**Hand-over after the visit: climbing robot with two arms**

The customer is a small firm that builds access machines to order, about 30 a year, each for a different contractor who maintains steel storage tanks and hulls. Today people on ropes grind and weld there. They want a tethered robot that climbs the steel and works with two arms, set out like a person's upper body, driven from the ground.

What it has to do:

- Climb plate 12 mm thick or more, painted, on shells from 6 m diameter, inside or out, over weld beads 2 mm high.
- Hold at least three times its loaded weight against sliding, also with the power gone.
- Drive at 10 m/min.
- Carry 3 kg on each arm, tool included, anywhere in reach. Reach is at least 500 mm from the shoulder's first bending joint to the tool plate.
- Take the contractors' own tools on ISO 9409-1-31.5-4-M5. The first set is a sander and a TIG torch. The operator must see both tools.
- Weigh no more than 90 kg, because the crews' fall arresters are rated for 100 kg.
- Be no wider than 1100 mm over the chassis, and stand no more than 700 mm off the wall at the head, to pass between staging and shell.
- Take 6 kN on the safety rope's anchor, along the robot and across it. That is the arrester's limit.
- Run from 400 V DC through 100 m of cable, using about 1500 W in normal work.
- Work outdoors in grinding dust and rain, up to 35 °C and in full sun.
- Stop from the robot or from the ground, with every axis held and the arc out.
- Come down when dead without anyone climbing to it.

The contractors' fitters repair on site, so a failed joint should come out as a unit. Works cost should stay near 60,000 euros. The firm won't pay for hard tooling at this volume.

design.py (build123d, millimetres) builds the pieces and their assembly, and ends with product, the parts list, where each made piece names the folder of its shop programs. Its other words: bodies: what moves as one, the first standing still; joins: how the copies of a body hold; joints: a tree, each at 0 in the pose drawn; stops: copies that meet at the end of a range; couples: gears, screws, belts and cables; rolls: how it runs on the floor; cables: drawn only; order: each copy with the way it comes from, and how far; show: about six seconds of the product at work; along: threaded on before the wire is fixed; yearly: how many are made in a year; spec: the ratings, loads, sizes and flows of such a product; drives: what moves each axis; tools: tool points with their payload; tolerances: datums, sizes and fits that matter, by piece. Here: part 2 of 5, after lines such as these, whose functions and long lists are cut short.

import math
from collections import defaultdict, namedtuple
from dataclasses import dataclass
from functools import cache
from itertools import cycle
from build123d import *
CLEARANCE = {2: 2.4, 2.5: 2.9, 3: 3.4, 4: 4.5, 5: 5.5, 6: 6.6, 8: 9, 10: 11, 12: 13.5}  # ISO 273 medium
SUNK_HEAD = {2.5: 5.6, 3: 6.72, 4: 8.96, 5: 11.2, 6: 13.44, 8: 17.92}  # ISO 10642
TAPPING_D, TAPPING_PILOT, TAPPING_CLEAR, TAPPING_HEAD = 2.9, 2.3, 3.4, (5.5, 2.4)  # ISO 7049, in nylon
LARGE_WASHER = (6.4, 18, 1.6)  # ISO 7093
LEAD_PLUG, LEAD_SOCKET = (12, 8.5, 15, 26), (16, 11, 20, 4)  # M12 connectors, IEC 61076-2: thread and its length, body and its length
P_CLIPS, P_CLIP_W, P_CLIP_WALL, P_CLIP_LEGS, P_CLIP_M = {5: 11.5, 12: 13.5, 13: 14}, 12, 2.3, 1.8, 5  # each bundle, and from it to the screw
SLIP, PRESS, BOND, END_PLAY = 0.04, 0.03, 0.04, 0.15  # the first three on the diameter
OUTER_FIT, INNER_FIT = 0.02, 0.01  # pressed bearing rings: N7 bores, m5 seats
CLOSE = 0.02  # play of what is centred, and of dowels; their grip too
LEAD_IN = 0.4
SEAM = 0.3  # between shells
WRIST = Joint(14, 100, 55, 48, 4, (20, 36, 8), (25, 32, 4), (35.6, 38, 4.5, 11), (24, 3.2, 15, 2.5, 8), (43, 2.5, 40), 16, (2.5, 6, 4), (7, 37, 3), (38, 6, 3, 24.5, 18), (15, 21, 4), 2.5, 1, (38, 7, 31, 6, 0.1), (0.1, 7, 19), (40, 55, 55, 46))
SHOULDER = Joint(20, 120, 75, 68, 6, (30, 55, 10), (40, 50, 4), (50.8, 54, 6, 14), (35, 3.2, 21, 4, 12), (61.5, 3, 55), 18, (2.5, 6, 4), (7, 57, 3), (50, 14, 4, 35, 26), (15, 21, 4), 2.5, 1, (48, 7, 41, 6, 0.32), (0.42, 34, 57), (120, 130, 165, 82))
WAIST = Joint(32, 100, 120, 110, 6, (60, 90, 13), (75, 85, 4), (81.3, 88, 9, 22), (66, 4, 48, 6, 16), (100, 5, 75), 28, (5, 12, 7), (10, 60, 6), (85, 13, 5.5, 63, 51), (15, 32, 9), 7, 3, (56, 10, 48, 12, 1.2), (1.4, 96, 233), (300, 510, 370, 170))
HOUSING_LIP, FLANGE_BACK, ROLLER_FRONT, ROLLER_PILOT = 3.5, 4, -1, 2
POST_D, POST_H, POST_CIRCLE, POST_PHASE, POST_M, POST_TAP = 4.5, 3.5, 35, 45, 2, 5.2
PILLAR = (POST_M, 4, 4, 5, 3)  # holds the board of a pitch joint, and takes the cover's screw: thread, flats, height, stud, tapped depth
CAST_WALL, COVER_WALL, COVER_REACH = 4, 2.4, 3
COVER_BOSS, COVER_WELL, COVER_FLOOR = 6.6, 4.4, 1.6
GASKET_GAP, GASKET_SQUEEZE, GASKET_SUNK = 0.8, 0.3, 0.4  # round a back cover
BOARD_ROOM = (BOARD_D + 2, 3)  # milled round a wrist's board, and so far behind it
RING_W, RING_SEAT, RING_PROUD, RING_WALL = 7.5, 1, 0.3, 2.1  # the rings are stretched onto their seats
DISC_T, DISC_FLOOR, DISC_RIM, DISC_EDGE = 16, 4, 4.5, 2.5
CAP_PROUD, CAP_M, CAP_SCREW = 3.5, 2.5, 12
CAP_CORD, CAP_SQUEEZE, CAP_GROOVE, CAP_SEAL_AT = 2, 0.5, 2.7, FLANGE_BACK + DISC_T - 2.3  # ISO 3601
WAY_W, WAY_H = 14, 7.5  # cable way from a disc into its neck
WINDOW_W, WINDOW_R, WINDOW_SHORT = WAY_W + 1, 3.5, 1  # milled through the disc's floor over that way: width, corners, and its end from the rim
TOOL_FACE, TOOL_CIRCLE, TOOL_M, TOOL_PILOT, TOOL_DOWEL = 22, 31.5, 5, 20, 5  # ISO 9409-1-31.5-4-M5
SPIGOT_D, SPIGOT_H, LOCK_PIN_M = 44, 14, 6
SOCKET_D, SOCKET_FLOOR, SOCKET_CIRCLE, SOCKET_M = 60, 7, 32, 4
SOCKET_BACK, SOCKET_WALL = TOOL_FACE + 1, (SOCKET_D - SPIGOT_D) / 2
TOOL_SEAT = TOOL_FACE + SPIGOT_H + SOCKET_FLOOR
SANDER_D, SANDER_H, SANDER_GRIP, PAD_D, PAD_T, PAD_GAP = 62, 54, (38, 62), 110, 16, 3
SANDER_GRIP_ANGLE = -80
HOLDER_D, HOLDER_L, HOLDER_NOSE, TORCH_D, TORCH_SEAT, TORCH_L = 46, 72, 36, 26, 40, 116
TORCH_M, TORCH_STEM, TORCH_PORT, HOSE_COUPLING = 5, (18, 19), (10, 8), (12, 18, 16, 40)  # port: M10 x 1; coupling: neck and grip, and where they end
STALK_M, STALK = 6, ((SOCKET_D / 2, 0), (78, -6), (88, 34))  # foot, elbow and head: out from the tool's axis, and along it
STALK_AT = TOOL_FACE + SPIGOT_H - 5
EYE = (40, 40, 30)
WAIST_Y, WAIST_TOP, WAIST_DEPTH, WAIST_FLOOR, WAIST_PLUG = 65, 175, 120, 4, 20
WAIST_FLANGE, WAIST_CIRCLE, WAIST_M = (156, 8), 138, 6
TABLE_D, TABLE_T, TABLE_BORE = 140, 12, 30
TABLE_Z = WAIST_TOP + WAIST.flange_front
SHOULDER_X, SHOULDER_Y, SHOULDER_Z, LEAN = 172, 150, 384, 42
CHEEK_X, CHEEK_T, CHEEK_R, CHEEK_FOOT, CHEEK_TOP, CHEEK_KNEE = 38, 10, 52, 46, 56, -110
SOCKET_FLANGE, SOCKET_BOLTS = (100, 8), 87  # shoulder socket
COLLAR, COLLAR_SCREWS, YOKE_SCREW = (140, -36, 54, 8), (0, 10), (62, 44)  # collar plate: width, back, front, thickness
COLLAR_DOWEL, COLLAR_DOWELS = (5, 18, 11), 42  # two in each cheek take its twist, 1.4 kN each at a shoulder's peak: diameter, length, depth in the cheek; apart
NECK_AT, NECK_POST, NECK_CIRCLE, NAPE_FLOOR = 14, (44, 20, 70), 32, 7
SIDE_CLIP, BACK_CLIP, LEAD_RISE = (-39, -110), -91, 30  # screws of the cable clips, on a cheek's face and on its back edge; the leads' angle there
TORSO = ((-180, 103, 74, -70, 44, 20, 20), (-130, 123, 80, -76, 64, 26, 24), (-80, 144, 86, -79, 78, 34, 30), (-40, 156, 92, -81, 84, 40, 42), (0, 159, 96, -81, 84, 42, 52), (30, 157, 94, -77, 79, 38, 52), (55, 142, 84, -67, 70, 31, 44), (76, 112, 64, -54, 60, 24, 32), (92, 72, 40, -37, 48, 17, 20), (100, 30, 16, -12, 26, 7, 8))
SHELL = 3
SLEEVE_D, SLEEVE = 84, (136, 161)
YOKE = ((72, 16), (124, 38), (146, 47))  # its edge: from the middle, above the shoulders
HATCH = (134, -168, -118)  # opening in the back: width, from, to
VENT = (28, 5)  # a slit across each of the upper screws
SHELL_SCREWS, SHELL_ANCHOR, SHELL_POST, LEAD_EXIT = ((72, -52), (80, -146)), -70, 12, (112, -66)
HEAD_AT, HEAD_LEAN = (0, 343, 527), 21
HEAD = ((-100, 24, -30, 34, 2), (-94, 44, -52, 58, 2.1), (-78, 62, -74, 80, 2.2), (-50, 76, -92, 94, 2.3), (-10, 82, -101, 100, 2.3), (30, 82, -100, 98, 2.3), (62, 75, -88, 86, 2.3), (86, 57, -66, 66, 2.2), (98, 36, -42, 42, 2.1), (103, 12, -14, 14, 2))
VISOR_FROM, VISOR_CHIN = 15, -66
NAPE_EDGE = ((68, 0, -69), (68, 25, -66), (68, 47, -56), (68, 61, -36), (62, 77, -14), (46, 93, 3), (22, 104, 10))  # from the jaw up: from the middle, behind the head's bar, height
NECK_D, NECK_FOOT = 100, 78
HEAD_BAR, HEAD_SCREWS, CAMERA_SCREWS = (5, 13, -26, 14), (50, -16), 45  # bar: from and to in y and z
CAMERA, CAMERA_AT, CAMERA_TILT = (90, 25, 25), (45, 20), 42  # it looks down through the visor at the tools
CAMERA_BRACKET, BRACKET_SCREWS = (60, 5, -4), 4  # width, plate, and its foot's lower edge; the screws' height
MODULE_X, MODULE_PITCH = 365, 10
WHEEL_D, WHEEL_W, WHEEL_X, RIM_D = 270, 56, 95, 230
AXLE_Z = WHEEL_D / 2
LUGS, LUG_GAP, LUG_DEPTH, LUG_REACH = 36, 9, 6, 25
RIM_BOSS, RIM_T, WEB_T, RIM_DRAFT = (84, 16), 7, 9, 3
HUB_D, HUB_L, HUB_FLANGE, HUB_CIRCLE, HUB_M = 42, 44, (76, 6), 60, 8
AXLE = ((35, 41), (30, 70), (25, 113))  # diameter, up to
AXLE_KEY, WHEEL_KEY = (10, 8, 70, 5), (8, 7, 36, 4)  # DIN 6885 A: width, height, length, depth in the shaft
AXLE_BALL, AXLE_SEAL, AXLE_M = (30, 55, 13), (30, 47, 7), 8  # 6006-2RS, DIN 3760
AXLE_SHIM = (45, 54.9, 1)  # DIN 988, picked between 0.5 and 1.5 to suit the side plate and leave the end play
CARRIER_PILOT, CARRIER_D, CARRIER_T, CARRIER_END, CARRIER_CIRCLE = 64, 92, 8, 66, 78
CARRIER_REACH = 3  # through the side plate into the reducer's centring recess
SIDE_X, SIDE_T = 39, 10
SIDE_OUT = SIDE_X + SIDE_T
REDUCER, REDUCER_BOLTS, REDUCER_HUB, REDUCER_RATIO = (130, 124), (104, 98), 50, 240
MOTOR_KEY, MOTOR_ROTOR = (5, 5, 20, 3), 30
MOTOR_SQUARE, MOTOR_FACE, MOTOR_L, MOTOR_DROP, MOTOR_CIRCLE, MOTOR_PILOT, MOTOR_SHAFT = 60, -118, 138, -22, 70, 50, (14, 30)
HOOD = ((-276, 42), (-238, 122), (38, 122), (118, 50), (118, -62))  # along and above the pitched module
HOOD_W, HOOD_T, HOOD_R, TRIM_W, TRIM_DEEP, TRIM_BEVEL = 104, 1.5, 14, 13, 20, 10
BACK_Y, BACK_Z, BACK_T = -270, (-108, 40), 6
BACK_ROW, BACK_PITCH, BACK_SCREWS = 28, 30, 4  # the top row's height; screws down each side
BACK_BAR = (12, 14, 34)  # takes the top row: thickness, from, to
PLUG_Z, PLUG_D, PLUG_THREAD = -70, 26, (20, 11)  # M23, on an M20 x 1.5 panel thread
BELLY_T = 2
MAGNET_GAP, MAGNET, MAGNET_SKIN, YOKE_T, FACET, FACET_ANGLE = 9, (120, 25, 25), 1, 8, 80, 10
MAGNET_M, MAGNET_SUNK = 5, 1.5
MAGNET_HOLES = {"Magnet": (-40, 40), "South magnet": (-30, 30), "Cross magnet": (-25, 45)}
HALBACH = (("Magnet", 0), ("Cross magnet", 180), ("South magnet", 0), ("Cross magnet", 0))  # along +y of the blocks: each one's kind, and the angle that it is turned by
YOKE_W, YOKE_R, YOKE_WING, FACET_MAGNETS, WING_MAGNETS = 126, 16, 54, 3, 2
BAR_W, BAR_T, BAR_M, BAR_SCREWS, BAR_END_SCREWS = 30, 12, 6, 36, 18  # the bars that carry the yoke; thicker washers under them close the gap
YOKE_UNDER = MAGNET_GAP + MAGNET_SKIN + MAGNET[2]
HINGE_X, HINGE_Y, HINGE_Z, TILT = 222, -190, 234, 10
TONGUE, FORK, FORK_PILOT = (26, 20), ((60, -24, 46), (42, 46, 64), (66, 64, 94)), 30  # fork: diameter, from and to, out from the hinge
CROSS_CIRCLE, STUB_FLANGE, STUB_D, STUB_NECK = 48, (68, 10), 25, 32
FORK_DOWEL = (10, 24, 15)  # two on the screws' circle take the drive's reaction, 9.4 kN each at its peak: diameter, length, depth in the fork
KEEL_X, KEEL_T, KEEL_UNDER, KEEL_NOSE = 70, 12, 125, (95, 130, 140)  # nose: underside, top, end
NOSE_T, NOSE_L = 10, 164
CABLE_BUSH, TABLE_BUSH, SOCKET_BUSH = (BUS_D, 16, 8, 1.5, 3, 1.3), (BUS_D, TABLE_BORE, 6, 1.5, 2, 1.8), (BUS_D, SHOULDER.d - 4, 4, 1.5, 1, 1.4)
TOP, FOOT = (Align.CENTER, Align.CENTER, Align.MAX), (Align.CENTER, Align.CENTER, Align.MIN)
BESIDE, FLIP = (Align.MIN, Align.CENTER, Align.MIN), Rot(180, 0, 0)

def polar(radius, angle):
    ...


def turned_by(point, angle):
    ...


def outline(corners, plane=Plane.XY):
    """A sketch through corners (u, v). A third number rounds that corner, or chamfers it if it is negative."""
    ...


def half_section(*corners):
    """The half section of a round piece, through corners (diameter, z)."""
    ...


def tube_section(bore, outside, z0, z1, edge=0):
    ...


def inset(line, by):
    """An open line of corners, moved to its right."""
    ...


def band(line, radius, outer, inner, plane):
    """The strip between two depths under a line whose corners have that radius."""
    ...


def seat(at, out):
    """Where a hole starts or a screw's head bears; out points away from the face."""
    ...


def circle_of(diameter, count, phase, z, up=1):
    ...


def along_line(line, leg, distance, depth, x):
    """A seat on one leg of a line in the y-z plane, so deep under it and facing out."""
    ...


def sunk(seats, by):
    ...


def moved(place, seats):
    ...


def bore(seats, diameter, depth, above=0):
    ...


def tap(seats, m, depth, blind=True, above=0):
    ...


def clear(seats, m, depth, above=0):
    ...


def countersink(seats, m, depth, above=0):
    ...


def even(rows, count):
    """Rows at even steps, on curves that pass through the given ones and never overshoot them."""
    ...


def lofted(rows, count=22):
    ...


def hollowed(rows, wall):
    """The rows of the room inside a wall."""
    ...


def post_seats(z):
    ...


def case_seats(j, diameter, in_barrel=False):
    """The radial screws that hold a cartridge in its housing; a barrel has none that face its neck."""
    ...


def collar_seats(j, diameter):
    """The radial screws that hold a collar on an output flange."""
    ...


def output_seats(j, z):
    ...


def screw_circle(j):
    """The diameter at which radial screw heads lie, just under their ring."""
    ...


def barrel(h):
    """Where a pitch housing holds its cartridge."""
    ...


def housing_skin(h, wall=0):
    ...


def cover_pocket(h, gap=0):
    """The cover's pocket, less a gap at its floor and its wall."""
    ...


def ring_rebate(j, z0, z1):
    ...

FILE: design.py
def make_back_cover(h):
    bosses = moved(barrel(h), post_seats(h.joint.board_back - PILLAR[2]))
    with BuildPart() as p:
        add(housing_skin(h))
        add(cover_pocket(h, GASKET_GAP), mode=Mode.INTERSECT)
        add(housing_skin(h, COVER_WALL).cut(*(Solid.make_cylinder(COVER_BOSS / 2, 40, Plane(b)) for b in bosses)), mode=Mode.SUBTRACT)
        bore(sunk(bosses, -40), COVER_WELL, 40 - COVER_FLOOR)
        clear(sunk(bosses, -COVER_FLOOR), POST_M, COVER_FLOOR)
    return p.part


def make_cover_gasket(h):
    """A bead of closed-cell foam that cures on the cover's rim, and is squeezed against the housing."""
    with BuildPart() as p:
        add(housing_skin(h, GASKET_SUNK))
        add(cover_pocket(h, -GASKET_SQUEEZE), mode=Mode.INTERSECT)
        add(cover_pocket(h, GASKET_GAP), mode=Mode.SUBTRACT)
        add(housing_skin(h, COVER_WALL), mode=Mode.SUBTRACT)
    return p.part


def disc(k):
    """Where a link's disc meets the pitch joint: that cartridge's frame."""
    return Pos(0, k.housing.front, 0) * Rot(-90, 0, 0)


def cap_seats(j, z):
    return circle_of(j.out[1] - 14, 2, 0, z)


@cache
def link_skin(k):
    return lofted(k.rows, 32)


@cache
def link_room(k):
    roof = k.housing.front + FLANGE_BACK + DISC_T - DISC_RIM - 0.2
    rows, step = hollowed(k.rows, CAST_WALL), k.joint.d / 2 - 1.5
    way = [(z, WAY_W / 2, roof - WAY_H, roof, 3) for z in (-WAY_W / 2, k.rows[1][0])]
    neck = [(rows[2][0], WAY_W / 2 + 5, roof - WAY_H - 1, roof - 0.5, 3), *hollowed(k.rows, CAST_WALL + 0.8)[3:6]]
    tube = [(z, min(half, step), max(y0, -step), min(y1, step), full) for z, half, y0, y1, full in rows[6:8]]
    return lofted([*way, *neck, *tube], 32)


def bore_depth(j):
    return 1 - j.plate_back + j.ties[1]


def cable_window(k):
    pitch = k.housing.joint
    half, end = WINDOW_W / 2, pitch.skin / 2 - DISC_RIM - WINDOW_SHORT
    return outline([(x, z, WINDOW_R) for x, z in ((-half, -half), (half, -half), (half, end), (-half, end))], Plane.XZ.offset(-k.housing.front - pitch.flange_front - DISC_FLOOR))


def make_link(k):
    pitch, roll, axis = k.housing.joint, k.joint, Axis((0, 0, 0), (0, 1, 0))
    face, floor, recess = FLANGE_BACK + DISC_T, pitch.flange_front + DISC_FLOOR, pitch.skin - 2 * DISC_RIM
    with BuildPart() as p:
        add(link_skin(k))
        revolve(disc(k) * half_section((0, FLANGE_BACK), (pitch.skin, FLANGE_BACK), (pitch.skin, face, DISC_EDGE), (0, face)), axis)
        add(link_room(k), mode=Mode.SUBTRACT)
        revolve(disc(k) * half_section((0, 0), (pitch.skin + 1, 0), (pitch.skin + 1, FLANGE_BACK), (pitch.d + 2 * LEAD_IN, FLANGE_BACK), (pitch.d, FLANGE_BACK + LEAD_IN), (pitch.d, pitch.flange_front), (0, pitch.flange_front)), axis, mode=Mode.SUBTRACT)
        revolve(disc(k) * half_section((0, face + 1), (recess + 2 + 2 * LEAD_IN, face + 1), (recess, face - LEAD_IN), (recess, floor), (0, floor)), axis, mode=Mode.SUBTRACT)
        extrude(cable_window(k), DISC_FLOOR, mode=Mode.SUBTRACT)
        countersink(moved(disc(k), output_seats(pitch, floor)), pitch.out[2], DISC_FLOOR)
        tap(moved(disc(k), cap_seats(pitch, floor)), CAP_M, DISC_FLOOR, blind=False)
        end, deep = k.length, k.length - bore_depth(roll)
        revolve(half_section((0, end + 1), (roll.d + 2 + 2 * LEAD_IN, end + 1), (roll.d, end - LEAD_IN), (roll.d, deep), (0, deep)), Axis.Z, mode=Mode.SUBTRACT)
        if roll is WRIST:
            bore([Pos(0, 0, end)], BOARD_ROOM[0], BOARD_ROOM[1] - roll.board_back)
        revolve(ring_rebate(roll, end - RING_W, end + 1), Axis.Z, mode=Mode.SUBTRACT)
        countersink(moved(Pos(0, 0, end), case_seats(roll, screw_circle(roll))), roll.side[0], 3, above=0.3)
    return p.part


def cap_seal_size(j):
    return j.skin - 2 * (DISC_RIM + CAP_CORD - CAP_SQUEEZE)


def make_joint_cap(j):
    floor, top, d = j.flange_front + DISC_FLOOR, FLANGE_BACK + DISC_T + CAP_PROUD, j.skin - 2 * DISC_RIM - 0.6
    groove, upper, lower = cap_seal_size(j), CAP_SEAL_AT + CAP_GROOVE / 2, CAP_SEAL_AT - CAP_GROOVE / 2
    with BuildPart() as p:
        revolve(half_section((0, top), (d, top, 2.5), (d, upper), (groove, upper), (groove, lower), (d, lower), (d, floor + SEAM), (groove - 4, floor + SEAM), (groove - 4, top - 2.4), (0, top - 2.4)), Axis.Z)
        with Locations(*cap_seats(j, floor)):
            Cylinder(4, top - floor - 1, align=FOOT)
        countersink(cap_seats(j, top), CAP_M, top - floor)
    return p.part


def make_joint_ring(j):
    """A rubber band that covers and seals the radial screws."""
    with BuildPart() as p:
        revolve(tube_section(j.skin + 2 * (RING_PROUD - RING_WALL), j.skin + 2 * RING_PROUD, 0, RING_W), Axis.Z)
    return p.part


# ================================================================ tools


def tool_seats(z):
    return circle_of(TOOL_CIRCLE, 4, 45, z)


def socket_seats(z, up):
    return circle_of(SOCKET_CIRCLE, 4, 45, z, up)


LOCK_PIN_SEAT = seat((0, SOCKET_D / 2, TOOL_FACE + SPIGOT_H / 2), (0, 1, 0))
STALK_SEAT = seat((SOCKET_D / 2, 0, STALK_AT), (1, 0, 0))
TORCH_SCREW = seat((0, -HOLDER_D / 2, TOOL_SEAT + HOLDER_L - TORCH_SEAT + 14), (0, -1, 0))
TORCH_INLET = seat((0, TORCH_STEM[0] / 2 - 2, TOOL_SEAT + HOLDER_L - TORCH_SEAT - 11), (0, 1, 0))
SANDER_INLET = seat((*polar(SANDER_GRIP[1], SANDER_GRIP_ANGLE), TOOL_SEAT + 25), (*polar(1, SANDER_GRIP_ANGLE), 0))
CAMERA_INLET = seat((-EYE[0] / 2, 0, EYE[2] / 3), (-1, 0, 0))


def make_tool_flange():
    j, band_d = WRIST, WRIST.skin - 2 * RING_SEAT
    with BuildPart() as p:
        revolve(half_section((j.d, FLANGE_BACK, -LEAD_IN), (band_d, FLANGE_BACK), (band_d, FLANGE_BACK + RING_W), (j.skin, FLANGE_BACK + RING_W), (j.skin, TOOL_FACE, -2),
                             (TOOL_PILOT, TOOL_FACE, -LEAD_IN), (TOOL_PILOT, j.flange_front), (j.d, j.flange_front)), Axis.Z)
        countersink(collar_seats(j, screw_circle(j)), j.side[0], 3, above=0.3)
        tap(tool_seats(TOOL_FACE), TOOL_M, TOOL_FACE - j.flange_front, blind=False)
        bore(circle_of(TOOL_CIRCLE, 1, 0, TOOL_FACE), TOOL_DOWEL + 0.02, TOOL_FACE - j.flange_front)
    return p.part


def make_coupling_spigot():
    top = TOOL_FACE + SPIGOT_H
    with BuildPart() as p:
        revolve(half_section((0, TOOL_FACE - 4), (TOOL_PILOT - SLIP, TOOL_FACE - 4, -LEAD_IN), (TOOL_PILOT - SLIP, TOOL_FACE), (SPIGOT_D - SLIP, TOOL_FACE), (SPIGOT_D - SLIP, top, -1), (0, top)), Axis.Z)
        clear(tool_seats(top), TOOL_M, SPIGOT_H)
        bore(tool_seats(top), 9.5, 6)
        bore([LOCK_PIN_SEAT], LOCK_PIN_M + 0.1, SOCKET_D)
    return p.part


def make_coupling_socket():
    floor = TOOL_FACE + SPIGOT_H
    with BuildPart() as p:
        revolve(half_section((SPIGOT_D, SOCKET_BACK, -0.6), (SOCKET_D, SOCKET_BACK, -2), (SOCKET_D, TOOL_SEAT, -1), (TOOL_PILOT, TOOL_SEAT), (TOOL_PILOT, floor), (SPIGOT_D, floor)), Axis.Z)
        countersink(socket_seats(floor, -1), SOCKET_M, SOCKET_FLOOR)
        bore([LOCK_PIN_SEAT], LOCK_PIN_M + 0.1, SOCKET_D / 2)
        tap([LOCK_PIN_SEAT * Pos(0, 0, -SOCKET_D) * FLIP], LOCK_PIN_M, SOCKET_WALL + 0.5, blind=False)
        tap([STALK_SEAT], STALK_M, SOCKET_WALL + 0.5, blind=False)
    return p.part


def make_lock_pin():
    with BuildPart() as p:
        revolve(half_section((0, -SOCKET_D), (LOCK_PIN_M, -SOCKET_D, -0.6), (LOCK_PIN_M, 0), (11, 0), (11, 6), (16, 6), (16, 11, -0.6), (0, 11)), Axis.Z)
    return p.part


def make_sander():
    top = TOOL_SEAT + SANDER_H
    with BuildPart() as p:
        revolve(half_section((0, TOOL_SEAT), (SANDER_D - 6, TOOL_SEAT, 2), (SANDER_D - 6, TOOL_SEAT + 8), (SANDER_D, TOOL_SEAT + 12), (SANDER_D, top - 10), (SANDER_D + 8, top - 6), (SANDER_D + 8, top, 2),
                             (14.1, top), (14.1, top - 12), (0, top - 12)), Axis.Z)
        with Locations(SANDER_INLET):
            Cylinder(SANDER_GRIP[0] / 2, SANDER_GRIP[1] - 12, align=TOP)
        fillet(p.edges().filter_by(GeomType.CIRCLE).sort_by(Axis((0, 0, 0), (*polar(1, SANDER_GRIP_ANGLE), 0)))[-1], 6)
        bore(socket_seats(TOOL_SEAT, -1), SOCKET_M, 11)
        bore([SANDER_INLET], LEAD_PLUG[0], LEAD_PLUG[1] + 1)
    return p.part


def make_sanding_pad():
    back = TOOL_SEAT + SANDER_H + PAD_GAP
    with BuildPart() as p:
        revolve(half_section((0, back - PAD_GAP - 12), (14, back - PAD_GAP - 12), (14, back), (PAD_D - 26, back), (PAD_D - 22, back + 4), (PAD_D - 8, back + 4), (PAD_D, back + PAD_T, 2), (0, back + PAD_T)), Axis.Z)
    return p.part


def make_torch_holder():
    """Insulates the torch from the arm."""
    end, floor = TOOL_SEAT + HOLDER_L, TOOL_SEAT + HOLDER_L - TORCH_SEAT
    with BuildPart() as p:
        revolve(half_section((0, TOOL_SEAT), (HOLDER_D, TOOL_SEAT, -1), (HOLDER_D, end - 18), (HOLDER_NOSE, end), (TORCH_D + 0.1, end, -0.6), (TORCH_D + 0.1, floor),
                             (TORCH_D - 6, floor), (TORCH_D - 6, TOOL_SEAT + 12), (0, TOOL_SEAT + 12)), Axis.Z)
        tap(socket_seats(TOOL_SEAT, -1), SOCKET_M, 10)
        tap([TORCH_SCREW], TORCH_M, (HOLDER_D - TORCH_D) / 2 + 0.5, blind=False)
        bore([TORCH_INLET], HOSE_COUPLING[0] + 1, 1, above=HOLDER_D / 2)
    return p.part


def make_torch():
    back, tip = TOOL_SEAT + HOLDER_L - TORCH_SEAT, TOOL_SEAT + TORCH_L
    with BuildPart() as p:
        revolve(half_section((0, back - TORCH_STEM[1]), (TORCH_STEM[0], back - TORCH_STEM[1]), (TORCH_STEM[0], back), (TORCH_D, back, -1),
                             (TORCH_D, tip - 38), (30, tip - 38), (30, tip - 30), (24, tip - 30), (24, tip - 14), (17, tip), (13, tip), (13, tip - 12), (6, tip - 12), (4, tip - 1), (0, tip - 1)), Axis.Z)
        bore([TORCH_INLET], HOSE_COUPLING[0] + 0.4, 0, above=3)
        bore([TORCH_INLET], TORCH_PORT[0], TORCH_PORT[1] + 1)
    return p.part


def make_hose_coupling():
    """Screws into the torch's side through the holder; the hose, with its current and argon, plugs into it."""
    (thread, deep), (neck, neck_end, grip, end) = TORCH_PORT, HOSE_COUPLING
    with BuildPart() as p:
        revolve(half_section((4, -deep), (thread, -deep, -0.6), (thread, 0), (neck, 0), (neck, neck_end), (grip, neck_end, -1), (grip, end, 3), (4, end)), Axis.Z)
    return p.part


def stalk_points():
    return [Vector(out, 0, STALK_AT + along) for out, along in STALK]


def eye_place(side=1):
    _, elbow, head = stalk_points()
    return Plane(head, x_dir=(0, side, 0), z_dir=head - elbow).location


def make_camera_stalk():
    """A friction arm with a ball at each end, locked by the knob at its elbow."""
    foot, elbow, head = stalk_points()
    ball, top = foot + Vector(14, 0, 0), head - (head - elbow).normalized() * 12
    with BuildPart() as p:
        for a, b, d in ((foot - Vector(7, 0, 0), foot, STALK_M), (foot, ball, 12), (ball, elbow, 10), (elbow, top, 10), (top, head, 12), (head, head + (head - elbow).normalized() * 6, STALK_M)):
            with Locations(seat(a, b - a)):
                Cylinder(d / 2, (b - a).length, align=FOOT)
        with Locations(ball, top):
            Sphere(8)
        with Locations(seat(elbow, (0, 1, 0))):
            Cylinder(11, 22)
            Cylinder(4, 22, align=FOOT)
        with Locations(seat(elbow + Vector(0, 24, 0), (0, 1, 0))):
            Box(30, 10, 8)
    return p.part


def make_tool_camera():
    with BuildPart() as p:
        Box(*EYE, align=FOOT)
        fillet(p.edges().filter_by(Axis.Z), 6)
        bore([seat((0, 0, 0), (0, 0, -1))], STALK_M, 8)
        bore([Pos(x, 0, EYE[2]) for x in (-9, 9)], 9, 1.5)
        bore([CAMERA_INLET], LEAD_PLUG[0], LEAD_PLUG[1] + 1)
    return p.part


# ================================================================ waist, torso and head

TORSO_PLACE = Pos(0, SHOULDER_Y, SHOULDER_Z) * Rot(-LEAN, 0, 0)
HEAD_PLACE = Pos(*HEAD_AT) * Rot(-HEAD_LEAN, 0, 0)
WAIST_PLACE = Pos(0, WAIST_Y, WAIST_TOP)
CHEEK_MID = CHEEK_X + CHEEK_T / 2
COLLAR_TOP = CHEEK_TOP + COLLAR[3]
NECK_TOP = COLLAR_TOP + NECK_POST[2]
NOSE_TOP = KEEL_NOSE[1] + NOSE_T
SOCKET_L = SHOULDER_X - CHEEK_X - CHEEK_T
WAIST_INLET = Pos(0, -WAIST.skin / 2, 13 - WAIST_DEPTH) * Rot(90, 0, 0)
SIDES = (1, -1)


def waist_seats(z):
    return circle_of(WAIST_CIRCLE, 4, 45, z)


def make_waist_housing():
    j, (flange, thick), foot = WAIST, WAIST_FLANGE, NOSE_TOP - WAIST_TOP
    with BuildPart() as p:
        revolve(half_section((j.d, 0, -0.6), (j.skin, 0, -LEAD_IN), (j.skin, foot + thick), (flange, foot + thick, -1), (flange, foot), (j.skin, foot), (j.skin, -WAIST_DEPTH, -2), (WAIST_PLUG, -WAIST_DEPTH),
                             (WAIST_PLUG, WAIST_FLOOR - WAIST_DEPTH), (j.d, WAIST_FLOOR - WAIST_DEPTH)), Axis.Z)
        countersink(case_seats(j, j.skin - 0.8), j.side[0], 6, above=0.4)
        clear(waist_seats(foot + thick), WAIST_M, thick)
        bore([WAIST_INLET], *CABLE_BUSH[1:3])
    return p.part


def cheek_foot_seats(z, xs):
    return [seat((x, y, z), (0, 0, -1)) for x in xs for y in (-22, 0, 22)]


def make_turntable():
    with BuildPart() as p:
        revolve(half_section((TABLE_BORE, 0), (WAIST.d, 0), (WAIST.d, -4, -LEAD_IN), (TABLE_D, -4, -1), (TABLE_D, TABLE_T, -2), (TABLE_BORE, TABLE_T, -1)), Axis.Z)
        clear(output_seats(WAIST, TABLE_T), WAIST.out[2], TABLE_T)
        countersink(cheek_foot_seats(0, (CHEEK_MID, -CHEEK_MID)), 5, TABLE_T)
    return p.part


def collar_screw_seats(z, xs):
    return [seat((x, y, z), (0, 0, 1)) for x in xs for y in COLLAR_SCREWS]


def collar_dowel_seats(z, xs):
    return [Pos(x, s * COLLAR_DOWELS / 2, z) for x in xs for s in SIDES]


def shell_anchor_seat(x, y):
    return seat((x, y, SHELL_ANCHOR), (0, -1, 0))


def make_cheek():
    """In the leaning torso's frame, about its own mid plane."""
    table = TORSO_PLACE.inverse() * Pos(0, WAIST_Y, TABLE_Z + TABLE_T)
    heel, toe = (tuple((table * Pos(0, y, 0)).position)[1:] for y in (-CHEEK_FOOT, CHEEK_FOOT))
    with BuildPart() as p:
        extrude(outline([heel, toe, (CHEEK_R, CHEEK_KNEE, 40), (CHEEK_R, CHEEK_TOP, 26), (-CHEEK_R, CHEEK_TOP, 26), (-CHEEK_R, CHEEK_KNEE, 40)], Plane.YZ), CHEEK_T / 2, both=True)
        face = Pos(CHEEK_T / 2, 0, 0) * Rot(0, 90, 0)
        bore([face], SHOULDER.d + 2.3, CHEEK_T)
        bore([Pos(0, 4, CHEEK_KNEE) * face], 60, CHEEK_T)
        tap(moved(face, circle_of(SOCKET_BOLTS, 6, 30, 0)), 5, CHEEK_T, blind=False)
        tap(moved(table, cheek_foot_seats(0, (0,))), 5, 15)
        tap(collar_screw_seats(CHEEK_TOP, (0,)), 4, 9)
        bore(collar_dowel_seats(CHEEK_TOP, (0,)), COLLAR_DOWEL[0] - CLOSE, COLLAR_DOWEL[2] + 1)
        tap([shell_anchor_seat(0, -CHEEK_R)], 4, 10)
        tap([Pos(0, *SIDE_CLIP) * face], P_CLIP_M, CHEEK_T, blind=False)
        tap([seat((0, -CHEEK_R, BACK_CLIP), (0, -1, 0))], P_CLIP_M, 10)
    return p.part


def make_shoulder_socket():
    j, (flange, thick), band_d = SHOULDER, SOCKET_FLANGE, SHOULDER.skin - 2 * RING_SEAT
    with BuildPart() as p:
        revolve(half_section((j.d, 0, -LEAD_IN), (band_d, 0), (band_d, -RING_W), (j.skin, -RING_W), (j.skin, thick - SOCKET_L), (flange, thick - SOCKET_L, -1), (flange, -SOCKET_L), (j.d + 2, -SOCKET_L),
                             (j.d + 2, -SOCKET_L - 4, -LEAD_IN), (SOCKET_BUSH[1], -SOCKET_L - 4), (SOCKET_BUSH[1], -SOCKET_L + thick), (j.d, -SOCKET_L + thick)), Axis.Z)
        countersink(case_seats(j, screw_circle(j)), j.side[0], 3, above=0.3)
        clear(circle_of(SOCKET_BOLTS, 6, 0, thick - SOCKET_L), 5, thick)
    return p.part


def neck_seats(z, up):
    return moved(Pos(0, NECK_AT), circle_of(NECK_CIRCLE, 4, 45, z, up))


def yoke_seats(z):
    return [seat((s * YOKE_SCREW[0], YOKE_SCREW[1], z), (0, 0, -1)) for s in SIDES]


def make_collar_plate():
    width, back, front, thick = COLLAR
    with BuildPart() as p:
        extrude(outline([(-width / 2, front, 8), (-width / 2, 30, 8), (-CHEEK_X - CHEEK_T - 4, back, 8), (CHEEK_X + CHEEK_T + 4, back, 8), (width / 2, 30, 8), (width / 2, front, 8)], Plane.XY.offset(CHEEK_TOP)), thick)
        bore([Pos(0, NECK_AT, COLLAR_TOP)], NECK_POST[1], thick)
        clear(collar_screw_seats(COLLAR_TOP, (CHEEK_MID, -CHEEK_MID)) + neck_seats(COLLAR_TOP, 1), 4, thick)
        bore(collar_dowel_seats(COLLAR_TOP, (CHEEK_MID, -CHEEK_MID)), COLLAR_DOWEL[0] + CLOSE, thick)
        bore(yoke_seats(CHEEK_TOP), TAPPING_CLEAR, thick)
    return p.part


def make_neck_post():
    outside, inside, high = NECK_POST
    with BuildPart() as p:
        revolve(tube_section(inside, outside, 0, high, 0.5), Axis.Z)
        tap(circle_of(NECK_CIRCLE, 4, 45, high) + circle_of(NECK_CIRCLE, 4, 45, 0, -1), 4, 11)
    return p.part


@cache
def torso_skin(wall=0):
    rows = list(TORSO)
    if wall:
        rows = [(z - wall * (z > 0) * min(z / 60, 1), half - wall * 1.1, flat - wall / 2, back + wall, chest - wall * 1.1, flank - wall / 3, max(r - wall, 4)) for z, half, flat, back, chest, flank, r in rows]
        rows[0] = (rows[0][0] + wall, *rows[0][1:])
    wires = []
    for z, half, flat, back, chest, flank, r in even(rows, 16):
        mid = (back + chest) / 2
        right = [(flat, back, r), (half, mid - flank, r), (half, mid + flank, r), (flat, chest, r)]
        wires.append(outline(right + [(-x, y, r) for x, y, r in right[::-1]], Plane.XY.offset(z)).face().outer_wire())
    return Solid.make_loft(wires)


def yoke_zone(grown=0):
    edge = [(x + grown / 2, z - grown) for x, z in YOKE]
    right = [(*edge[0], 60), (*edge[1], 60), edge[2], (edge[2][0], 150)]
    face = outline(right + [(-x, *rest) for x, *rest in right[::-1]], Plane.XZ.offset(150)).face()
    return Solid.extrude(face, (0, 300, 0))


def rod(place, diameter, length):
    return Solid.make_cylinder(diameter / 2, length, Plane(place))


def shell_seats(y):
    return [seat((s * x, y, z), (0, -1, 0)) for x, z in SHELL_SCREWS for s in SIDES]


@cache
def torso_shell():
    """The closed shell with its posts and sleeves; back, chest and yoke are cut from it."""
    posts = [rod(s * FLIP, SHELL_POST, 240) for s in shell_seats(-120)]
    posts += [rod(shell_anchor_seat(s * CHEEK_MID, -CHEEK_R), SHELL_POST, 60) for s in SIDES]
    posts += [rod(s * FLIP, 10, 40) for s in yoke_seats(COLLAR_TOP)]
    with BuildPart() as p:
        add(torso_skin())
        add(torso_skin(SHELL).cut(*posts), mode=Mode.SUBTRACT)
        with Locations(*[seat((s * SLEEVE[1], 0, 0), (s, 0, 0)) for s in SIDES]):
            Cylinder(SLEEVE_D / 2, SLEEVE[1] - SLEEVE[0], align=TOP)
            Cylinder(SHOULDER.skin / 2 + 0.2, 2 * (SLEEVE[1] - SLEEVE[0]) + 2, mode=Mode.SUBTRACT)
        with Locations((0, 50, CHEEK_KNEE - 56)):
            Box(2 * (CHEEK_X + CHEEK_T) + 1.2, 140, 104, mode=Mode.SUBTRACT)
    return p.part

def make_back_shell():
    width, low, high = HATCH
    with BuildPart() as p:
        add(torso_shell())
        split(bisect_by=Plane.XZ, keep=Keep.TOP)
        add(yoke_zone(SEAM), mode=Mode.SUBTRACT)
        extrude(outline([(x, z, 3) for x, z in ((-width / 2, low), (width / 2, low), (width / 2, high), (-width / 2, high))], Plane.XZ.offset(60)), 40, mode=Mode.SUBTRACT)
        bore(shell_seats(-100), 7.5, 96)
        with BuildSketch(Plane.XZ.offset(72)), Locations(*((s * SHELL_SCREWS[0][0], SHELL_SCREWS[0][1]) for s in SIDES)):
            SlotOverall(*VENT)
        extrude(amount=20, mode=Mode.SUBTRACT)
        bore(shell_seats(-4), TAPPING_CLEAR, 4)
        bore([shell_anchor_seat(s * CHEEK_MID, -100) for s in SIDES], 8, 96 - CHEEK_R)
        clear([shell_anchor_seat(s * CHEEK_MID, -CHEEK_R - 4) for s in SIDES], 4, 4)
    return p.part


def make_chest_shell():
    with BuildPart() as p:
        add(torso_shell())
        split(bisect_by=Plane.XZ, keep=Keep.BOTTOM)
        add(yoke_zone(SEAM), mode=Mode.SUBTRACT)
        bore(shell_seats(0), TAPPING_PILOT, 14)
        bore([seat((s * LEAD_EXIT[0], 100, LEAD_EXIT[1]), (0, 1, 0)) for s in SIDES], 18, 70)
    return p.part


def make_yoke():
    with BuildPart() as p:
        add(torso_shell())
        add(yoke_zone(), mode=Mode.INTERSECT)
        bore([Pos(0, NECK_AT, 120)], NECK_D + 1, 120 - COLLAR_TOP)
        bore(yoke_seats(COLLAR_TOP), TAPPING_PILOT, 9)
    return p.part


NECK_IN_HEAD = HEAD_PLACE.inverse() * TORSO_PLACE
CAMERA_PLACE = Pos(0, *CAMERA_AT) * Rot(-CAMERA_TILT, 0, 0)


def head_seats(y):
    return [seat((s * HEAD_SCREWS[0], y, HEAD_SCREWS[1]), (0, -1, 0)) for s in SIDES]


def camera_seats(y, z=0):
    return [seat((s * CAMERA_SCREWS / 2, y, z), (0, -1, 0)) for s in SIDES]


@cache
def head_skin(wall=0):
    rows = [(z - wall * z / 100, half - wall * half / 81, back - wall * back / 101, face - wall * face / 100, full) for z, half, back, face, full in HEAD]
    return lofted(rows, 36)


@cache
def head_shell():
    y0, y1, z0, z1 = HEAD_BAR
    bar = Solid.make_box(200, y1 - y0, z1 - z0, Plane((-100, y0, z0)))
    return head_skin().cut(head_skin(SHELL).cut(bar, *(rod(s, SHELL_POST, 120) for s in head_seats(y0))))


def nape_zone(grown=0):
    """It spreads from the head's middle, so that the seam runs square through the wall; the two posts belong to it."""
    middle, outward = Vector(0, HEAD_BAR[0], 0), Vector(0, -1, -1).normalized()
    rays = [Vector(s * (x + grown), -behind, z + grown) for s in SIDES for x, behind, z in NAPE_EDGE[::s]]
    edges = [Edge.make_spline([middle + ray * (reach / ray.dot(outward)) for ray in rays]) for reach in (20, 130)]
    funnel = Solid.make_loft([Wire([edge, Edge.make_line(edge @ 1, edge @ 0)]) for edge in edges], ruled=True)
    return funnel.fuse(*(rod(s, SHELL_POST + 2, 100) for s in head_seats(HEAD_BAR[0])))


def visor_zone():
    return Solid.extrude(outline([(VISOR_FROM, 130), (VISOR_FROM, -10, 70), (VISOR_FROM + 40, VISOR_CHIN, 30), (130, VISOR_CHIN), (130, 130)], Plane.YZ.offset(-100)).face(), (200, 0, 0))


def make_head_shell():
    with BuildPart() as p:
        add(head_shell())
        add([nape_zone(SEAM), visor_zone()], mode=Mode.SUBTRACT)
        bore(head_seats(HEAD_BAR[0]), TAPPING_PILOT, HEAD_BAR[1] - HEAD_BAR[0])
        bore(camera_seats(HEAD_BAR[0], BRACKET_SCREWS), TAPPING_CLEAR, HEAD_BAR[1] - HEAD_BAR[0])
    return p.part


def make_visor():
    with BuildPart() as p:
        add(head_shell())
        add(visor_zone(), mode=Mode.INTERSECT)
    return p.part


def make_nape():
    """The back of the head and the neck, with the floor that stands on the neck post."""
    foot = NECK_IN_HEAD * Pos(0, NECK_AT, NECK_FOOT)
    with BuildPart() as p:
        add(head_shell())
        add(nape_zone(), mode=Mode.INTERSECT)
        add(rod(foot, NECK_D, 115).cut(head_skin(SHELL / 2)))
        add(rod(foot, NECK_D - 2 * SHELL, NECK_TOP - NECK_FOOT), mode=Mode.SUBTRACT)
        add(rod(foot * Pos(0, 0, NECK_TOP - NECK_FOOT + NAPE_FLOOR), NECK_D - 2 * SHELL, 62 - NAPE_FLOOR), mode=Mode.SUBTRACT)
        add(rod(foot * Pos(0, 0, NECK_TOP - NECK_FOOT), NECK_D - SHELL, NAPE_FLOOR))
        bore([NECK_IN_HEAD * Pos(0, NECK_AT, NECK_TOP + NAPE_FLOOR)], NECK_POST[1], NAPE_FLOOR)
        clear(moved(NECK_IN_HEAD, neck_seats(NECK_TOP + NAPE_FLOOR, 1)), 4, NAPE_FLOOR)
        bore(head_seats(-120), 7.5, 116 + HEAD_BAR[0])
        bore(head_seats(HEAD_BAR[0] - 4), TAPPING_CLEAR, 4)
    return p.part


def make_camera_bracket():
    (wide, thick, low), (y, z), (_, bar, _, top) = CAMERA_BRACKET, CAMERA_AT, HEAD_BAR
    across, along = polar(1, CAMERA_TILT)
    tip = [tuple((CAMERA_PLACE * Pos(0, -behind, CAMERA[2] / 2)).position)[1:] for behind in (0, thick)]
    with BuildPart() as p:
        extrude(outline([(bar, low), (y + (low - z) * along / across, low), *tip, (y + ((top - z) * along - thick) / across, top, 3), (bar, top)], Plane.YZ), wide / 2, both=True)
        bore(camera_seats(bar, BRACKET_SCREWS), TAPPING_PILOT, 10)
        clear(moved(CAMERA_PLACE, camera_seats(-thick)), 3, thick)
        bore([CAMERA_PLACE * seat((0, -thick, 0), (0, -1, 0))], 14, thick)
    return p.part


def make_head_camera():
    with BuildPart() as p:
        with BuildSketch(Plane.XZ):
            RectangleRounded(CAMERA[0], CAMERA[2], 10)
        extrude(amount=-CAMERA[1])
        bore(camera_seats(0), 3, 6)
        bore([seat((x, CAMERA[1], 0), (0, 1, 0)) for x in (-32, -16, 0, 32)], 9, 1.5)
    return p.part


# ================================================================ drive module: about the middle of its axle

PITCHED = Rot(-MODULE_PITCH, 0, 0)
ACROSS = Rot(0, 90, 0)
SIDE_MID = SIDE_X + SIDE_T / 2
CROSS_AT = Pos(0, HINGE_Y, HINGE_Z - AXLE_Z)
WING = polar(YOKE_WING, FACET_ANGLE)
YOKE_LINE = [(s * (FACET / 2 + far * WING[0]), YOKE_UNDER - AXLE_Z + far * WING[1]) for s, far in ((1, 1), (1, 0), (-1, 0), (-1, 1))]
BELLY_LINE = [inset(YOKE_LINE, YOKE_T)[-1], turned_by((BACK_Y, BACK_Z[0]), -MODULE_PITCH)]
BELLY_L = math.dist(*BELLY_LINE)


def skin_line():
    """The magnets' cover: under them all, and up both ends of the yoke."""
    a, b, c, d = (Vector(*p) for p in inset(YOKE_LINE, -MAGNET[2] - MAGNET_SKIN))
    a, d = a + (a - b).normalized() * MAGNET_SKIN, d + (d - c).normalized() * MAGNET_SKIN
    high = MAGNET_SKIN + MAGNET[2] + YOKE_T - 0.3
    return [tuple(v)[:2] for v in (a + Vector(*polar(high, 90 + FACET_ANGLE)), a, b, c, d, d + Vector(*polar(high, 90 - FACET_ANGLE)))]


def skin_seats(depth):
    return [along_line(skin_line(), leg, at, depth, x) for leg, at in ((0, YOKE_T / 2 - 0.3), (4, 0.3 - YOKE_T / 2)) for x in (-22, 22)]


def on_yoke(leg, at, depth, out=1):
    spot = along_line(YOKE_LINE, leg, at, depth, 0)
    return Plane(spot.position, x_dir=(1, 0, 0), z_dir=Plane(spot).z_dir * out).location


BAR_PLACES = [on_yoke(leg, at, YOKE_T + LARGE_WASHER[2], -1) for leg, at in ((0, YOKE_WING / 2), (2, -YOKE_WING / 2))]


def bar_seats(z):
    return [Pos(s * BAR_SCREWS / 2, 0, z) for s in SIDES]


def bar_end_seats(x, out):
    return [seat((x, s * BAR_END_SCREWS / 2, BAR_T / 2), (out, 0, 0)) for s in SIDES]


def on_bars(seats):
    return [place * s for place in BAR_PLACES for s in seats]


def belly_seats(depth, xs):
    return [along_line(BELLY_LINE, 0, at, depth, x) for at in (24, -32) for x in xs]


def hood_seats(depth, xs):
    return [along_line(HOOD, leg, at, depth, x) for leg, at in ((0, 26), (3, -16)) for x in xs]


def trim_seats(x, out):
    spots = [along_line(HOOD, leg, at, TRIM_DEEP - 7, x) for leg, at in ((0, 12), (1, 110), (1, -30), (3, -20))]
    return [seat(s.position, (out, 0, 0)) for s in spots]


def back_seats(y, xs):
    return [seat((x, y, BACK_ROW - (k + 1) * BACK_PITCH), (0, -1, 0)) for x in xs for k in range(BACK_SCREWS)]


def back_row_seats(y):
    return [seat((k * BACK_PITCH, y, BACK_ROW), (0, -1, 0)) for k in (-1, 0, 1)]


def back_bar_seat(x, out):
    return seat((x, BACK_Y + BACK_BAR[0] / 2, BACK_BAR[1] + 5), (out, 0, 0))


def reducer_seats(x, out):
    return [seat((x, a * REDUCER_BOLTS[0] / 2, b * REDUCER_BOLTS[1] / 2), (out, 0, 0)) for a in SIDES for b in SIDES]


def fork_dowel_seats(z):
    return circle_of(CROSS_CIRCLE, 2, 0, z)


def make_side_plate():
    top = [turned_by(p, -MODULE_PITCH) for p in inset(HOOD, HOOD_T)]
    foot = inset(YOKE_LINE, YOKE_T)
    toe = along_line(YOKE_LINE, 0, 8, YOKE_T, 0).position
    shoulder = turned_by((BACK_Y, BACK_Z[1] + 11), -MODULE_PITCH)
    with BuildPart() as p:
        extrude(outline([BELLY_LINE[1], shoulder, *((*c, HOOD_R) for c in top[1:4]), top[4], (toe.Y, toe.Z, 3), (*foot[1], YOKE_R), (*foot[2], YOKE_R), foot[3]], Plane.YZ), SIDE_T / 2, both=True)
        face = Pos(SIDE_T / 2, 0, 0)
        bore([face * ACROSS], CARRIER_PILOT + 0.3, SIDE_T)
        bore([face * CROSS_AT * ACROSS], FORK_PILOT + 0.3, SIDE_T)
        bore(moved(face * CROSS_AT * ACROSS, fork_dowel_seats(0)), FORK_DOWEL[0] + CLOSE, SIDE_T)
        tap(moved(face * ACROSS, circle_of(CARRIER_CIRCLE, 4, 0, 0)), 6, SIDE_T, blind=False)
        clear(moved(face * CROSS_AT * ACROSS, circle_of(CROSS_CIRCLE, 4, 45, 0)) + moved(PITCHED, reducer_seats(SIDE_T / 2, 1)), 8, SIDE_T)
        bore(moved(PITCHED, trim_seats(SIDE_T / 2, 1)), TAPPING_CLEAR, SIDE_T)
        tap(moved(PITCHED, back_seats(BACK_Y, (0,))), 5, 11)
        clear([PITCHED * back_bar_seat(SIDE_T / 2, 1)], 4, SIDE_T)
        tap(moved(PITCHED, hood_seats(HOOD_T, (0,))) + belly_seats(0, (0,)), 4, 10, above=0.5)
        clear(on_bars(bar_end_seats(SIDE_T / 2, 1)), BAR_M, SIDE_T)
    return p.part


def make_back_plate():
    with BuildPart() as p:
        extrude(outline([(x, z, 3) for x, z in ((-SIDE_OUT, BACK_Z[0]), (SIDE_OUT, BACK_Z[0]), (SIDE_OUT, BACK_Z[1]), (-SIDE_OUT, BACK_Z[1]))], Plane.XZ.offset(-BACK_Y)), BACK_T)
        clear(back_seats(BACK_Y - BACK_T, (SIDE_MID, -SIDE_MID)) + back_row_seats(BACK_Y - BACK_T), 5, BACK_T)
        bore([seat((0, BACK_Y - BACK_T, PLUG_Z), (0, -1, 0))], PLUG_THREAD[0] + 0.3, BACK_T)
    return p.part


def make_back_bar():
    thick, low, high = BACK_BAR
    with BuildPart() as p:
        with Locations((0, BACK_Y + thick / 2, low)):
            Box(2 * SIDE_X, thick, high - low, align=FOOT)
        tap(back_row_seats(BACK_Y), 5, thick, blind=False)
        tap([back_bar_seat(s * SIDE_X, s) for s in SIDES], 4, 8)
    return p.part


BELLY_PLACE = Plane((0, *BELLY_LINE[0]), x_dir=(1, 0, 0), z_dir=Plane(along_line(BELLY_LINE, 0, 0, 0, 0)).z_dir).location


def make_belly_plate():
    with BuildPart() as p:
        extrude(outline([(x, y, 2) for x, y in ((-SIDE_OUT, 4), (SIDE_OUT, 4), (SIDE_OUT, BELLY_L - 1), (-SIDE_OUT, BELLY_L - 1))]), BELLY_T)
        clear(moved(BELLY_PLACE.inverse(), belly_seats(-BELLY_T, (SIDE_MID, -SIDE_MID))), 4, BELLY_T)
    return p.part


def make_hood():
    with BuildPart() as p:
        extrude(band(HOOD, HOOD_R, 0, HOOD_T, Plane.YZ), HOOD_W / 2, both=True)
        clear(hood_seats(0, (SIDE_MID, -SIDE_MID)), 4, HOOD_T)
    return p.part


def make_hood_trim(side):
    """Closes the hood's edge, and guards it against the wheel."""
    edge, end = HOOD_W / 2 + SEAM, HOOD_W / 2 + TRIM_W
    with BuildPart() as p:
        extrude(band(HOOD, HOOD_R, HOOD_T + SEAM, TRIM_DEEP, Plane.YZ.offset(SIDE_OUT)), edge - SIDE_OUT)
        extrude(band(HOOD, HOOD_R, 0, TRIM_DEEP, Plane.YZ.offset(edge)), end - TRIM_BEVEL - edge)
        loft([band(HOOD, HOOD_R, 0, TRIM_DEEP, Plane.YZ.offset(end - TRIM_BEVEL)), band(HOOD, HOOD_R, TRIM_BEVEL, TRIM_DEEP, Plane.YZ.offset(end))], ruled=True)
        bore(trim_seats(SIDE_OUT, -1), TAPPING_PILOT, 11)
        if side < 0:
            mirror(about=Plane.YZ, mode=Mode.REPLACE)
    return p.part


def magnet_seats(kind, z):
    return [Pos(x, 0, z) for x in MAGNET_HOLES[kind]]


def halbach(row):
    """The kind and place of each block of a row."""
    return [(kind, place * Rot(0, 0, turn)) for place, (kind, turn) in zip(row, cycle(HALBACH))]


def make_magnet_yoke():
    with BuildPart() as p:
        extrude(band(YOKE_LINE, YOKE_R + YOKE_T, 0, YOKE_T, Plane.YZ), YOKE_W / 2, both=True)
        tap(on_bars(bar_seats(-LARGE_WASHER[2])), BAR_M, YOKE_T, blind=False)
        tap(skin_seats(MAGNET_SKIN), 3, 8)
        tap([place * s for kind, place in halbach(magnet_places()) for s in magnet_seats(kind, 0)], MAGNET_M, YOKE_T, blind=False)
    return p.part


def make_yoke_bar():
    with BuildPart() as p:
        extrude(outline([(x, y, 1.5) for x, y in ((-SIDE_X, -BAR_W / 2), (SIDE_X, -BAR_W / 2), (SIDE_X, BAR_W / 2), (-SIDE_X, BAR_W / 2))]), BAR_T)
        clear(bar_seats(BAR_T), BAR_M, BAR_T)
        tap(bar_end_seats(SIDE_X, 1) + bar_end_seats(-SIDE_X, -1), BAR_M, 12)
    return p.part


def make_magnet(kind):
    with BuildPart() as p:
        Box(*MAGNET, align=FOOT)
        chamfer(p.edges(), 0.8)
        bore(magnet_seats(kind, MAGNET[2]), SUNK_HEAD[MAGNET_M], MAGNET_SUNK)
        countersink(magnet_seats(kind, MAGNET[2] - MAGNET_SUNK), MAGNET_M, MAGNET[2])
    return p.part


def make_cover_end(line):
    """Closes a magnet cover under that line of its yoke; the seam round it is filled with epoxy."""
    ring = [*line, *inset(line, -MAGNET[2])[::-1]]
    corners = inset([ring[-1], *ring, ring[0]], -SEAM)[1:-1]
    with BuildPart() as p:
        extrude(outline([(*corner, 3) for corner in corners], Plane.YZ), MAGNET_SKIN / 2, both=True)
    return p.part


def magnet_row(middle, count):
    return [middle * Pos(0, (k - (count - 1) / 2) * MAGNET[1], 0) for k in range(count)]


def magnet_places():
    wing = WING_MAGNETS * MAGNET[1] / 2 + 1.8
    return [place for leg, at, count in ((0, wing, WING_MAGNETS), (1, FACET / 2, FACET_MAGNETS), (2, -wing, WING_MAGNETS)) for place in magnet_row(on_yoke(leg, at, 0), count)]


def make_magnet_cover():
    with BuildPart() as p:
        extrude(band(skin_line(), 2 + MAGNET_SKIN, 0, MAGNET_SKIN, Plane.YZ), YOKE_W / 2, both=True)
        clear(skin_seats(0), 3, MAGNET_SKIN)
    return p.part


def key_places():
    """Along the axle, which is z: the reducer's key and each wheel's two, which lie opposite; each on its keyway's floor."""
    middle = (AXLE[1][1] + AXLE[2][1]) / 2
    keys = [(AXLE_KEY, AXLE[0][0], 0, 1), *((WHEEL_KEY, AXLE[2][0], end * middle, out) for end in SIDES for out in SIDES)]
    return [(key, Plane((out * (d / 2 - key[3]), 0, z), x_dir=(0, 0, 1), z_dir=(out, 0, 0))) for key, d, z, out in keys]


def make_key(key):
    with BuildPart() as p:
        with BuildSketch():
            SlotOverall(key[2], key[0])
        extrude(amount=key[1])
    return p.part


def make_axle():
    (hub, hub_end), (ball, ball_end), (wheel, end) = AXLE
    half = [(hub - SLIP, hub_end, -0.6), (ball + INNER_FIT, hub_end), (ball + INNER_FIT, ball_end, -1), (wheel - CLOSE, ball_end), (wheel - CLOSE, end, -1), (0, end)]
    with BuildPart() as p:
        revolve(half_section(*half, *[(d, -z, *rest) for d, z, *rest in half[::-1]]), Axis.Z)
        for key, floor in key_places():
            with BuildSketch(floor):
                SlotOverall(key[2], key[0])
            extrude(amount=key[1], mode=Mode.SUBTRACT)
        tap([seat((0, 0, s * end), (0, 0, s)) for s in SIDES], AXLE_M, 20)
    return p.part


def keyway(key, shaft):
    """A hub's keyway, as a sketch about its bore."""
    top = shaft / 2 + key[1] - key[3] + 0.3
    return outline([(0, -key[0] / 2 - 0.02), (top, -key[0] / 2 - 0.02), (top, key[0] / 2 + 0.02), (0, key[0] / 2 + 0.02)])


SHIM_AT = AXLE[0][1] + AXLE_BALL[2] + END_PLAY


def make_bearing_carrier():
    start, shoulder, face, pilot = SIDE_X - CARRIER_REACH, SHIM_AT + AXLE_SHIM[2], SIDE_OUT + CARRIER_T, CARRIER_PILOT - CLOSE
    with BuildPart() as p:
        revolve(half_section((AXLE_BALL[1], start, -LEAD_IN), (pilot, start, -0.6), (pilot, SIDE_OUT), (CARRIER_D, SIDE_OUT), (CARRIER_D, face, -1), (AXLE_SEAL[1] + 11, face),
                             (AXLE_SEAL[1] + 11, CARRIER_END, -1), (AXLE_SEAL[1], CARRIER_END, -0.6), (AXLE_SEAL[1], face), (AXLE_SEAL[1] - 5, face), (AXLE_SEAL[1] - 5, shoulder), (AXLE_BALL[1], shoulder)), Axis.Z)
        clear(circle_of(CARRIER_CIRCLE, 4, 0, face), 6, CARRIER_T)
    return p.part


HUB_BACK = AXLE[1][1] - WHEEL_X


def hub_seats(z):
    return circle_of(HUB_CIRCLE, 6, 30, z, -1)


def rim_section(stock=0):
    """Half a wheel rim; with stock, as it is cast."""
    half, web, boss, lean = WHEEL_W / 2 + stock, WEB_T / 2, RIM_BOSS[1] / 2 + stock, math.tan(math.radians(RIM_DRAFT))
    ring = RIM_D - 2 * RIM_T
    sides = [[(RIM_BOSS[0] - 2 * lean * (boss - web), s * boss), (RIM_BOSS[0], s * web, 3), (ring, s * web, 6), (ring + 2 * lean * (half - web), s * half)] for s in SIDES]
    if stock:
        return half_section((0, boss), *sides[0], (RIM_D + 2 * stock, half), (RIM_D + 2 * stock + 1.5, 0), (RIM_D + 2 * stock, -half), *sides[1][::-1], (0, -boss))
    return half_section((HUB_D, boss, -0.6), *sides[0], (RIM_D, half), (RIM_D, -half), *sides[1][::-1], (HUB_D, -boss, -0.6))


def make_wheel_rim():
    with BuildPart() as p:
        revolve(rim_section(), Axis.Z)
        tap(hub_seats(-RIM_BOSS[1] / 2), HUB_M, RIM_BOSS[1], blind=False)
        bore(circle_of(RIM_D * 0.6, 6, 30, WEB_T / 2), 25, WEB_T)
    return p.part


def make_wheel_hub():
    """Steel, with two keys: in a turn one wheel of each pair skids."""
    (flange, thick), face, end, d = HUB_FLANGE, -RIM_BOSS[1] / 2, HUB_BACK + HUB_L, HUB_D - SLIP
    with BuildPart() as p:
        revolve(half_section((AXLE[2][0], HUB_BACK, -0.6), (HUB_D, HUB_BACK, -1), (HUB_D, face - thick), (flange, face - thick, -0.6), (flange, face), (d, face), (d, end, -1), (AXLE[2][0], end, -0.6)), Axis.Z)
        for angle in (0, 180):
            extrude(Rot(0, 0, angle) * keyway(WHEEL_KEY, AXLE[2][0]), HUB_L, both=True, mode=Mode.SUBTRACT)
        clear(hub_seats(face - thick), HUB_M, thick)
    return p.part


def tread_grooves():
    """Wedge-shaped grooves from each shoulder, half a pitch apart."""
    floor, half = WHEEL_D / 2 - LUG_DEPTH, WHEEL_W / 2
    wedge = outline([(-LUG_GAP / 2 - 1, half + 1), (LUG_GAP / 2 + 1, half + 1), (LUG_GAP / 2 - 1, half - LUG_REACH), (1, half - LUG_REACH)], Plane.YZ.offset(floor)).face()
    groove = Solid.extrude(wedge, (2 * LUG_DEPTH, 0, 0))
    return [Rot(0, 0, 360 / LUGS * (k + (s < 0) / 2)) * (groove if s > 0 else groove.mirror(Plane.XY)) for s in SIDES for k in range(LUGS)]


def make_tyre():
    """Raw sheet, wrapped and cured on the primed rim and then ground; the tread is cut, so that no mould is needed."""
    with BuildPart() as p:
        revolve(half_section((RIM_D, -WHEEL_W / 2), (WHEEL_D, -WHEEL_W / 2, 4), (WHEEL_D, WHEEL_W / 2, 4), (RIM_D, WHEEL_W / 2)), Axis.Z)
        add(tread_grooves(), mode=Mode.SUBTRACT)
    return p.part


def make_hub_cap():
    with BuildPart() as p:
        revolve(half_section((CLEARANCE[AXLE_M], 0), (HUB_D + 2, 0), (HUB_D + 2, 4, -1), (CLEARANCE[AXLE_M], 4)), Axis.Z)
    return p.part


MOTOR_PLACE = Pos(0, MOTOR_FACE, MOTOR_DROP) * Rot(90, 0, 0)  # z points from the reducer into the motor


def make_reducer_case():
    with BuildPart() as p:
        Box(2 * SIDE_X, *REDUCER)
        chamfer(p.edges().filter_by(Axis.X), 5)
        with Locations(MOTOR_PLACE):
            Cylinder(31, -MOTOR_FACE - REDUCER[0] / 2, align=TOP)
            Box(MOTOR_SQUARE + 4, MOTOR_SQUARE + 4, 12, align=TOP)
        bore([Pos(SIDE_X, 0, 0) * ACROSS], REDUCER_HUB - 3.9, 2 * SIDE_X)
        bore([seat((s * SIDE_X, 0, 0), (s, 0, 0)) for s in SIDES], CARRIER_PILOT, CARRIER_REACH + 1)
        bore([Pos(SIDE_X - 7.95, 0, 0) * ACROSS], REDUCER_HUB + 0.1, 2 * SIDE_X - 15.9)
        bore([MOTOR_PLACE], MOTOR_PILOT, 3.5)
        bore([MOTOR_PLACE], 21, 5)
        bore([MOTOR_PLACE * Pos(0, 0, -4.95)], 26.1, 35)
        bore([MOTOR_PLACE], 16.1, -MOTOR_FACE - 10)
        bore(reducer_seats(SIDE_X, 1) + reducer_seats(-SIDE_X, -1), 8, 18)
        bore(moved(MOTOR_PLACE, circle_of(MOTOR_CIRCLE, 4, 45, 0)), 5, 12)
    return p.part


def make_reducer_output():
    with BuildPart() as p:
        revolve(tube_section(AXLE[0][0], REDUCER_HUB - 4, 1 - SIDE_X, SIDE_X - 1), Axis.Z)
        revolve(tube_section(AXLE[0][0], REDUCER_HUB, 8 - SIDE_X, SIDE_X - 8), Axis.Z)
        extrude(keyway(AXLE_KEY, AXLE[0][0]), SIDE_X, both=True, mode=Mode.SUBTRACT)
    return p.part


def make_reducer_input():
    """The pinion shaft, with the keyed hub for the motor's shaft."""
    tip, deep = MOTOR_FACE + 21.5, -MOTOR_SHAFT[1] - 1
    with BuildPart() as p:
        revolve(half_section((MOTOR_SHAFT[0], -5), (26, -5), (26, -39.9), (16, -39.9), (16, tip), (0, tip), (0, deep), (MOTOR_SHAFT[0], deep)), Axis.Z)
        extrude(keyway(MOTOR_KEY, MOTOR_SHAFT[0]), deep, mode=Mode.SUBTRACT)
    return p.part


def make_wheel_motor():
    with BuildPart() as p:
        Box(MOTOR_SQUARE, MOTOR_SQUARE, MOTOR_L, align=FOOT)
        chamfer(p.edges().filter_by(Axis.Z), 3)
        Cylinder(MOTOR_PILOT / 2 - 0.02, 3, align=TOP)
        with Locations((0, PLUG_Z - MOTOR_DROP + 5, MOTOR_L - 40)):
            Box(28, 28, 36)
        bore(circle_of(MOTOR_CIRCLE, 4, 45, MOTOR_L), 15, MOTOR_L - 8)
        clear(circle_of(MOTOR_CIRCLE, 4, 45, 8), 5, 8)
        bore([seat((0, 0, -3), (0, 0, -1))], MOTOR_SHAFT[0] + 0.1, 20)
        bore([seat((0, 0, 14.95), (0, 0, -1))], MOTOR_ROTOR + 0.6, 55.1)
    return p.part


def make_wheel_motor_shaft():
    with BuildPart() as p:
        revolve(half_section((0, -MOTOR_SHAFT[1]), (MOTOR_SHAFT[0], -MOTOR_SHAFT[1], -0.5), (MOTOR_SHAFT[0], 15), (MOTOR_ROTOR, 15), (MOTOR_ROTOR, 70), (0, 70)), Axis.Z)
        with BuildSketch(Plane((MOTOR_SHAFT[0] / 2 - MOTOR_KEY[3], 0, 2 + MOTOR_KEY[2] / 2 - MOTOR_SHAFT[1]), x_dir=(0, 0, 1), z_dir=(1, 0, 0))):
            SlotOverall(MOTOR_KEY[2], MOTOR_KEY[0])
        extrude(amount=MOTOR_KEY[1])
    return p.part


PLUG_PLACE = Pos(0, BACK_Y - BACK_T, PLUG_Z) * Rot(90, 0, 0)
PLUG_OUT, PLUG_REACH = 20, 40
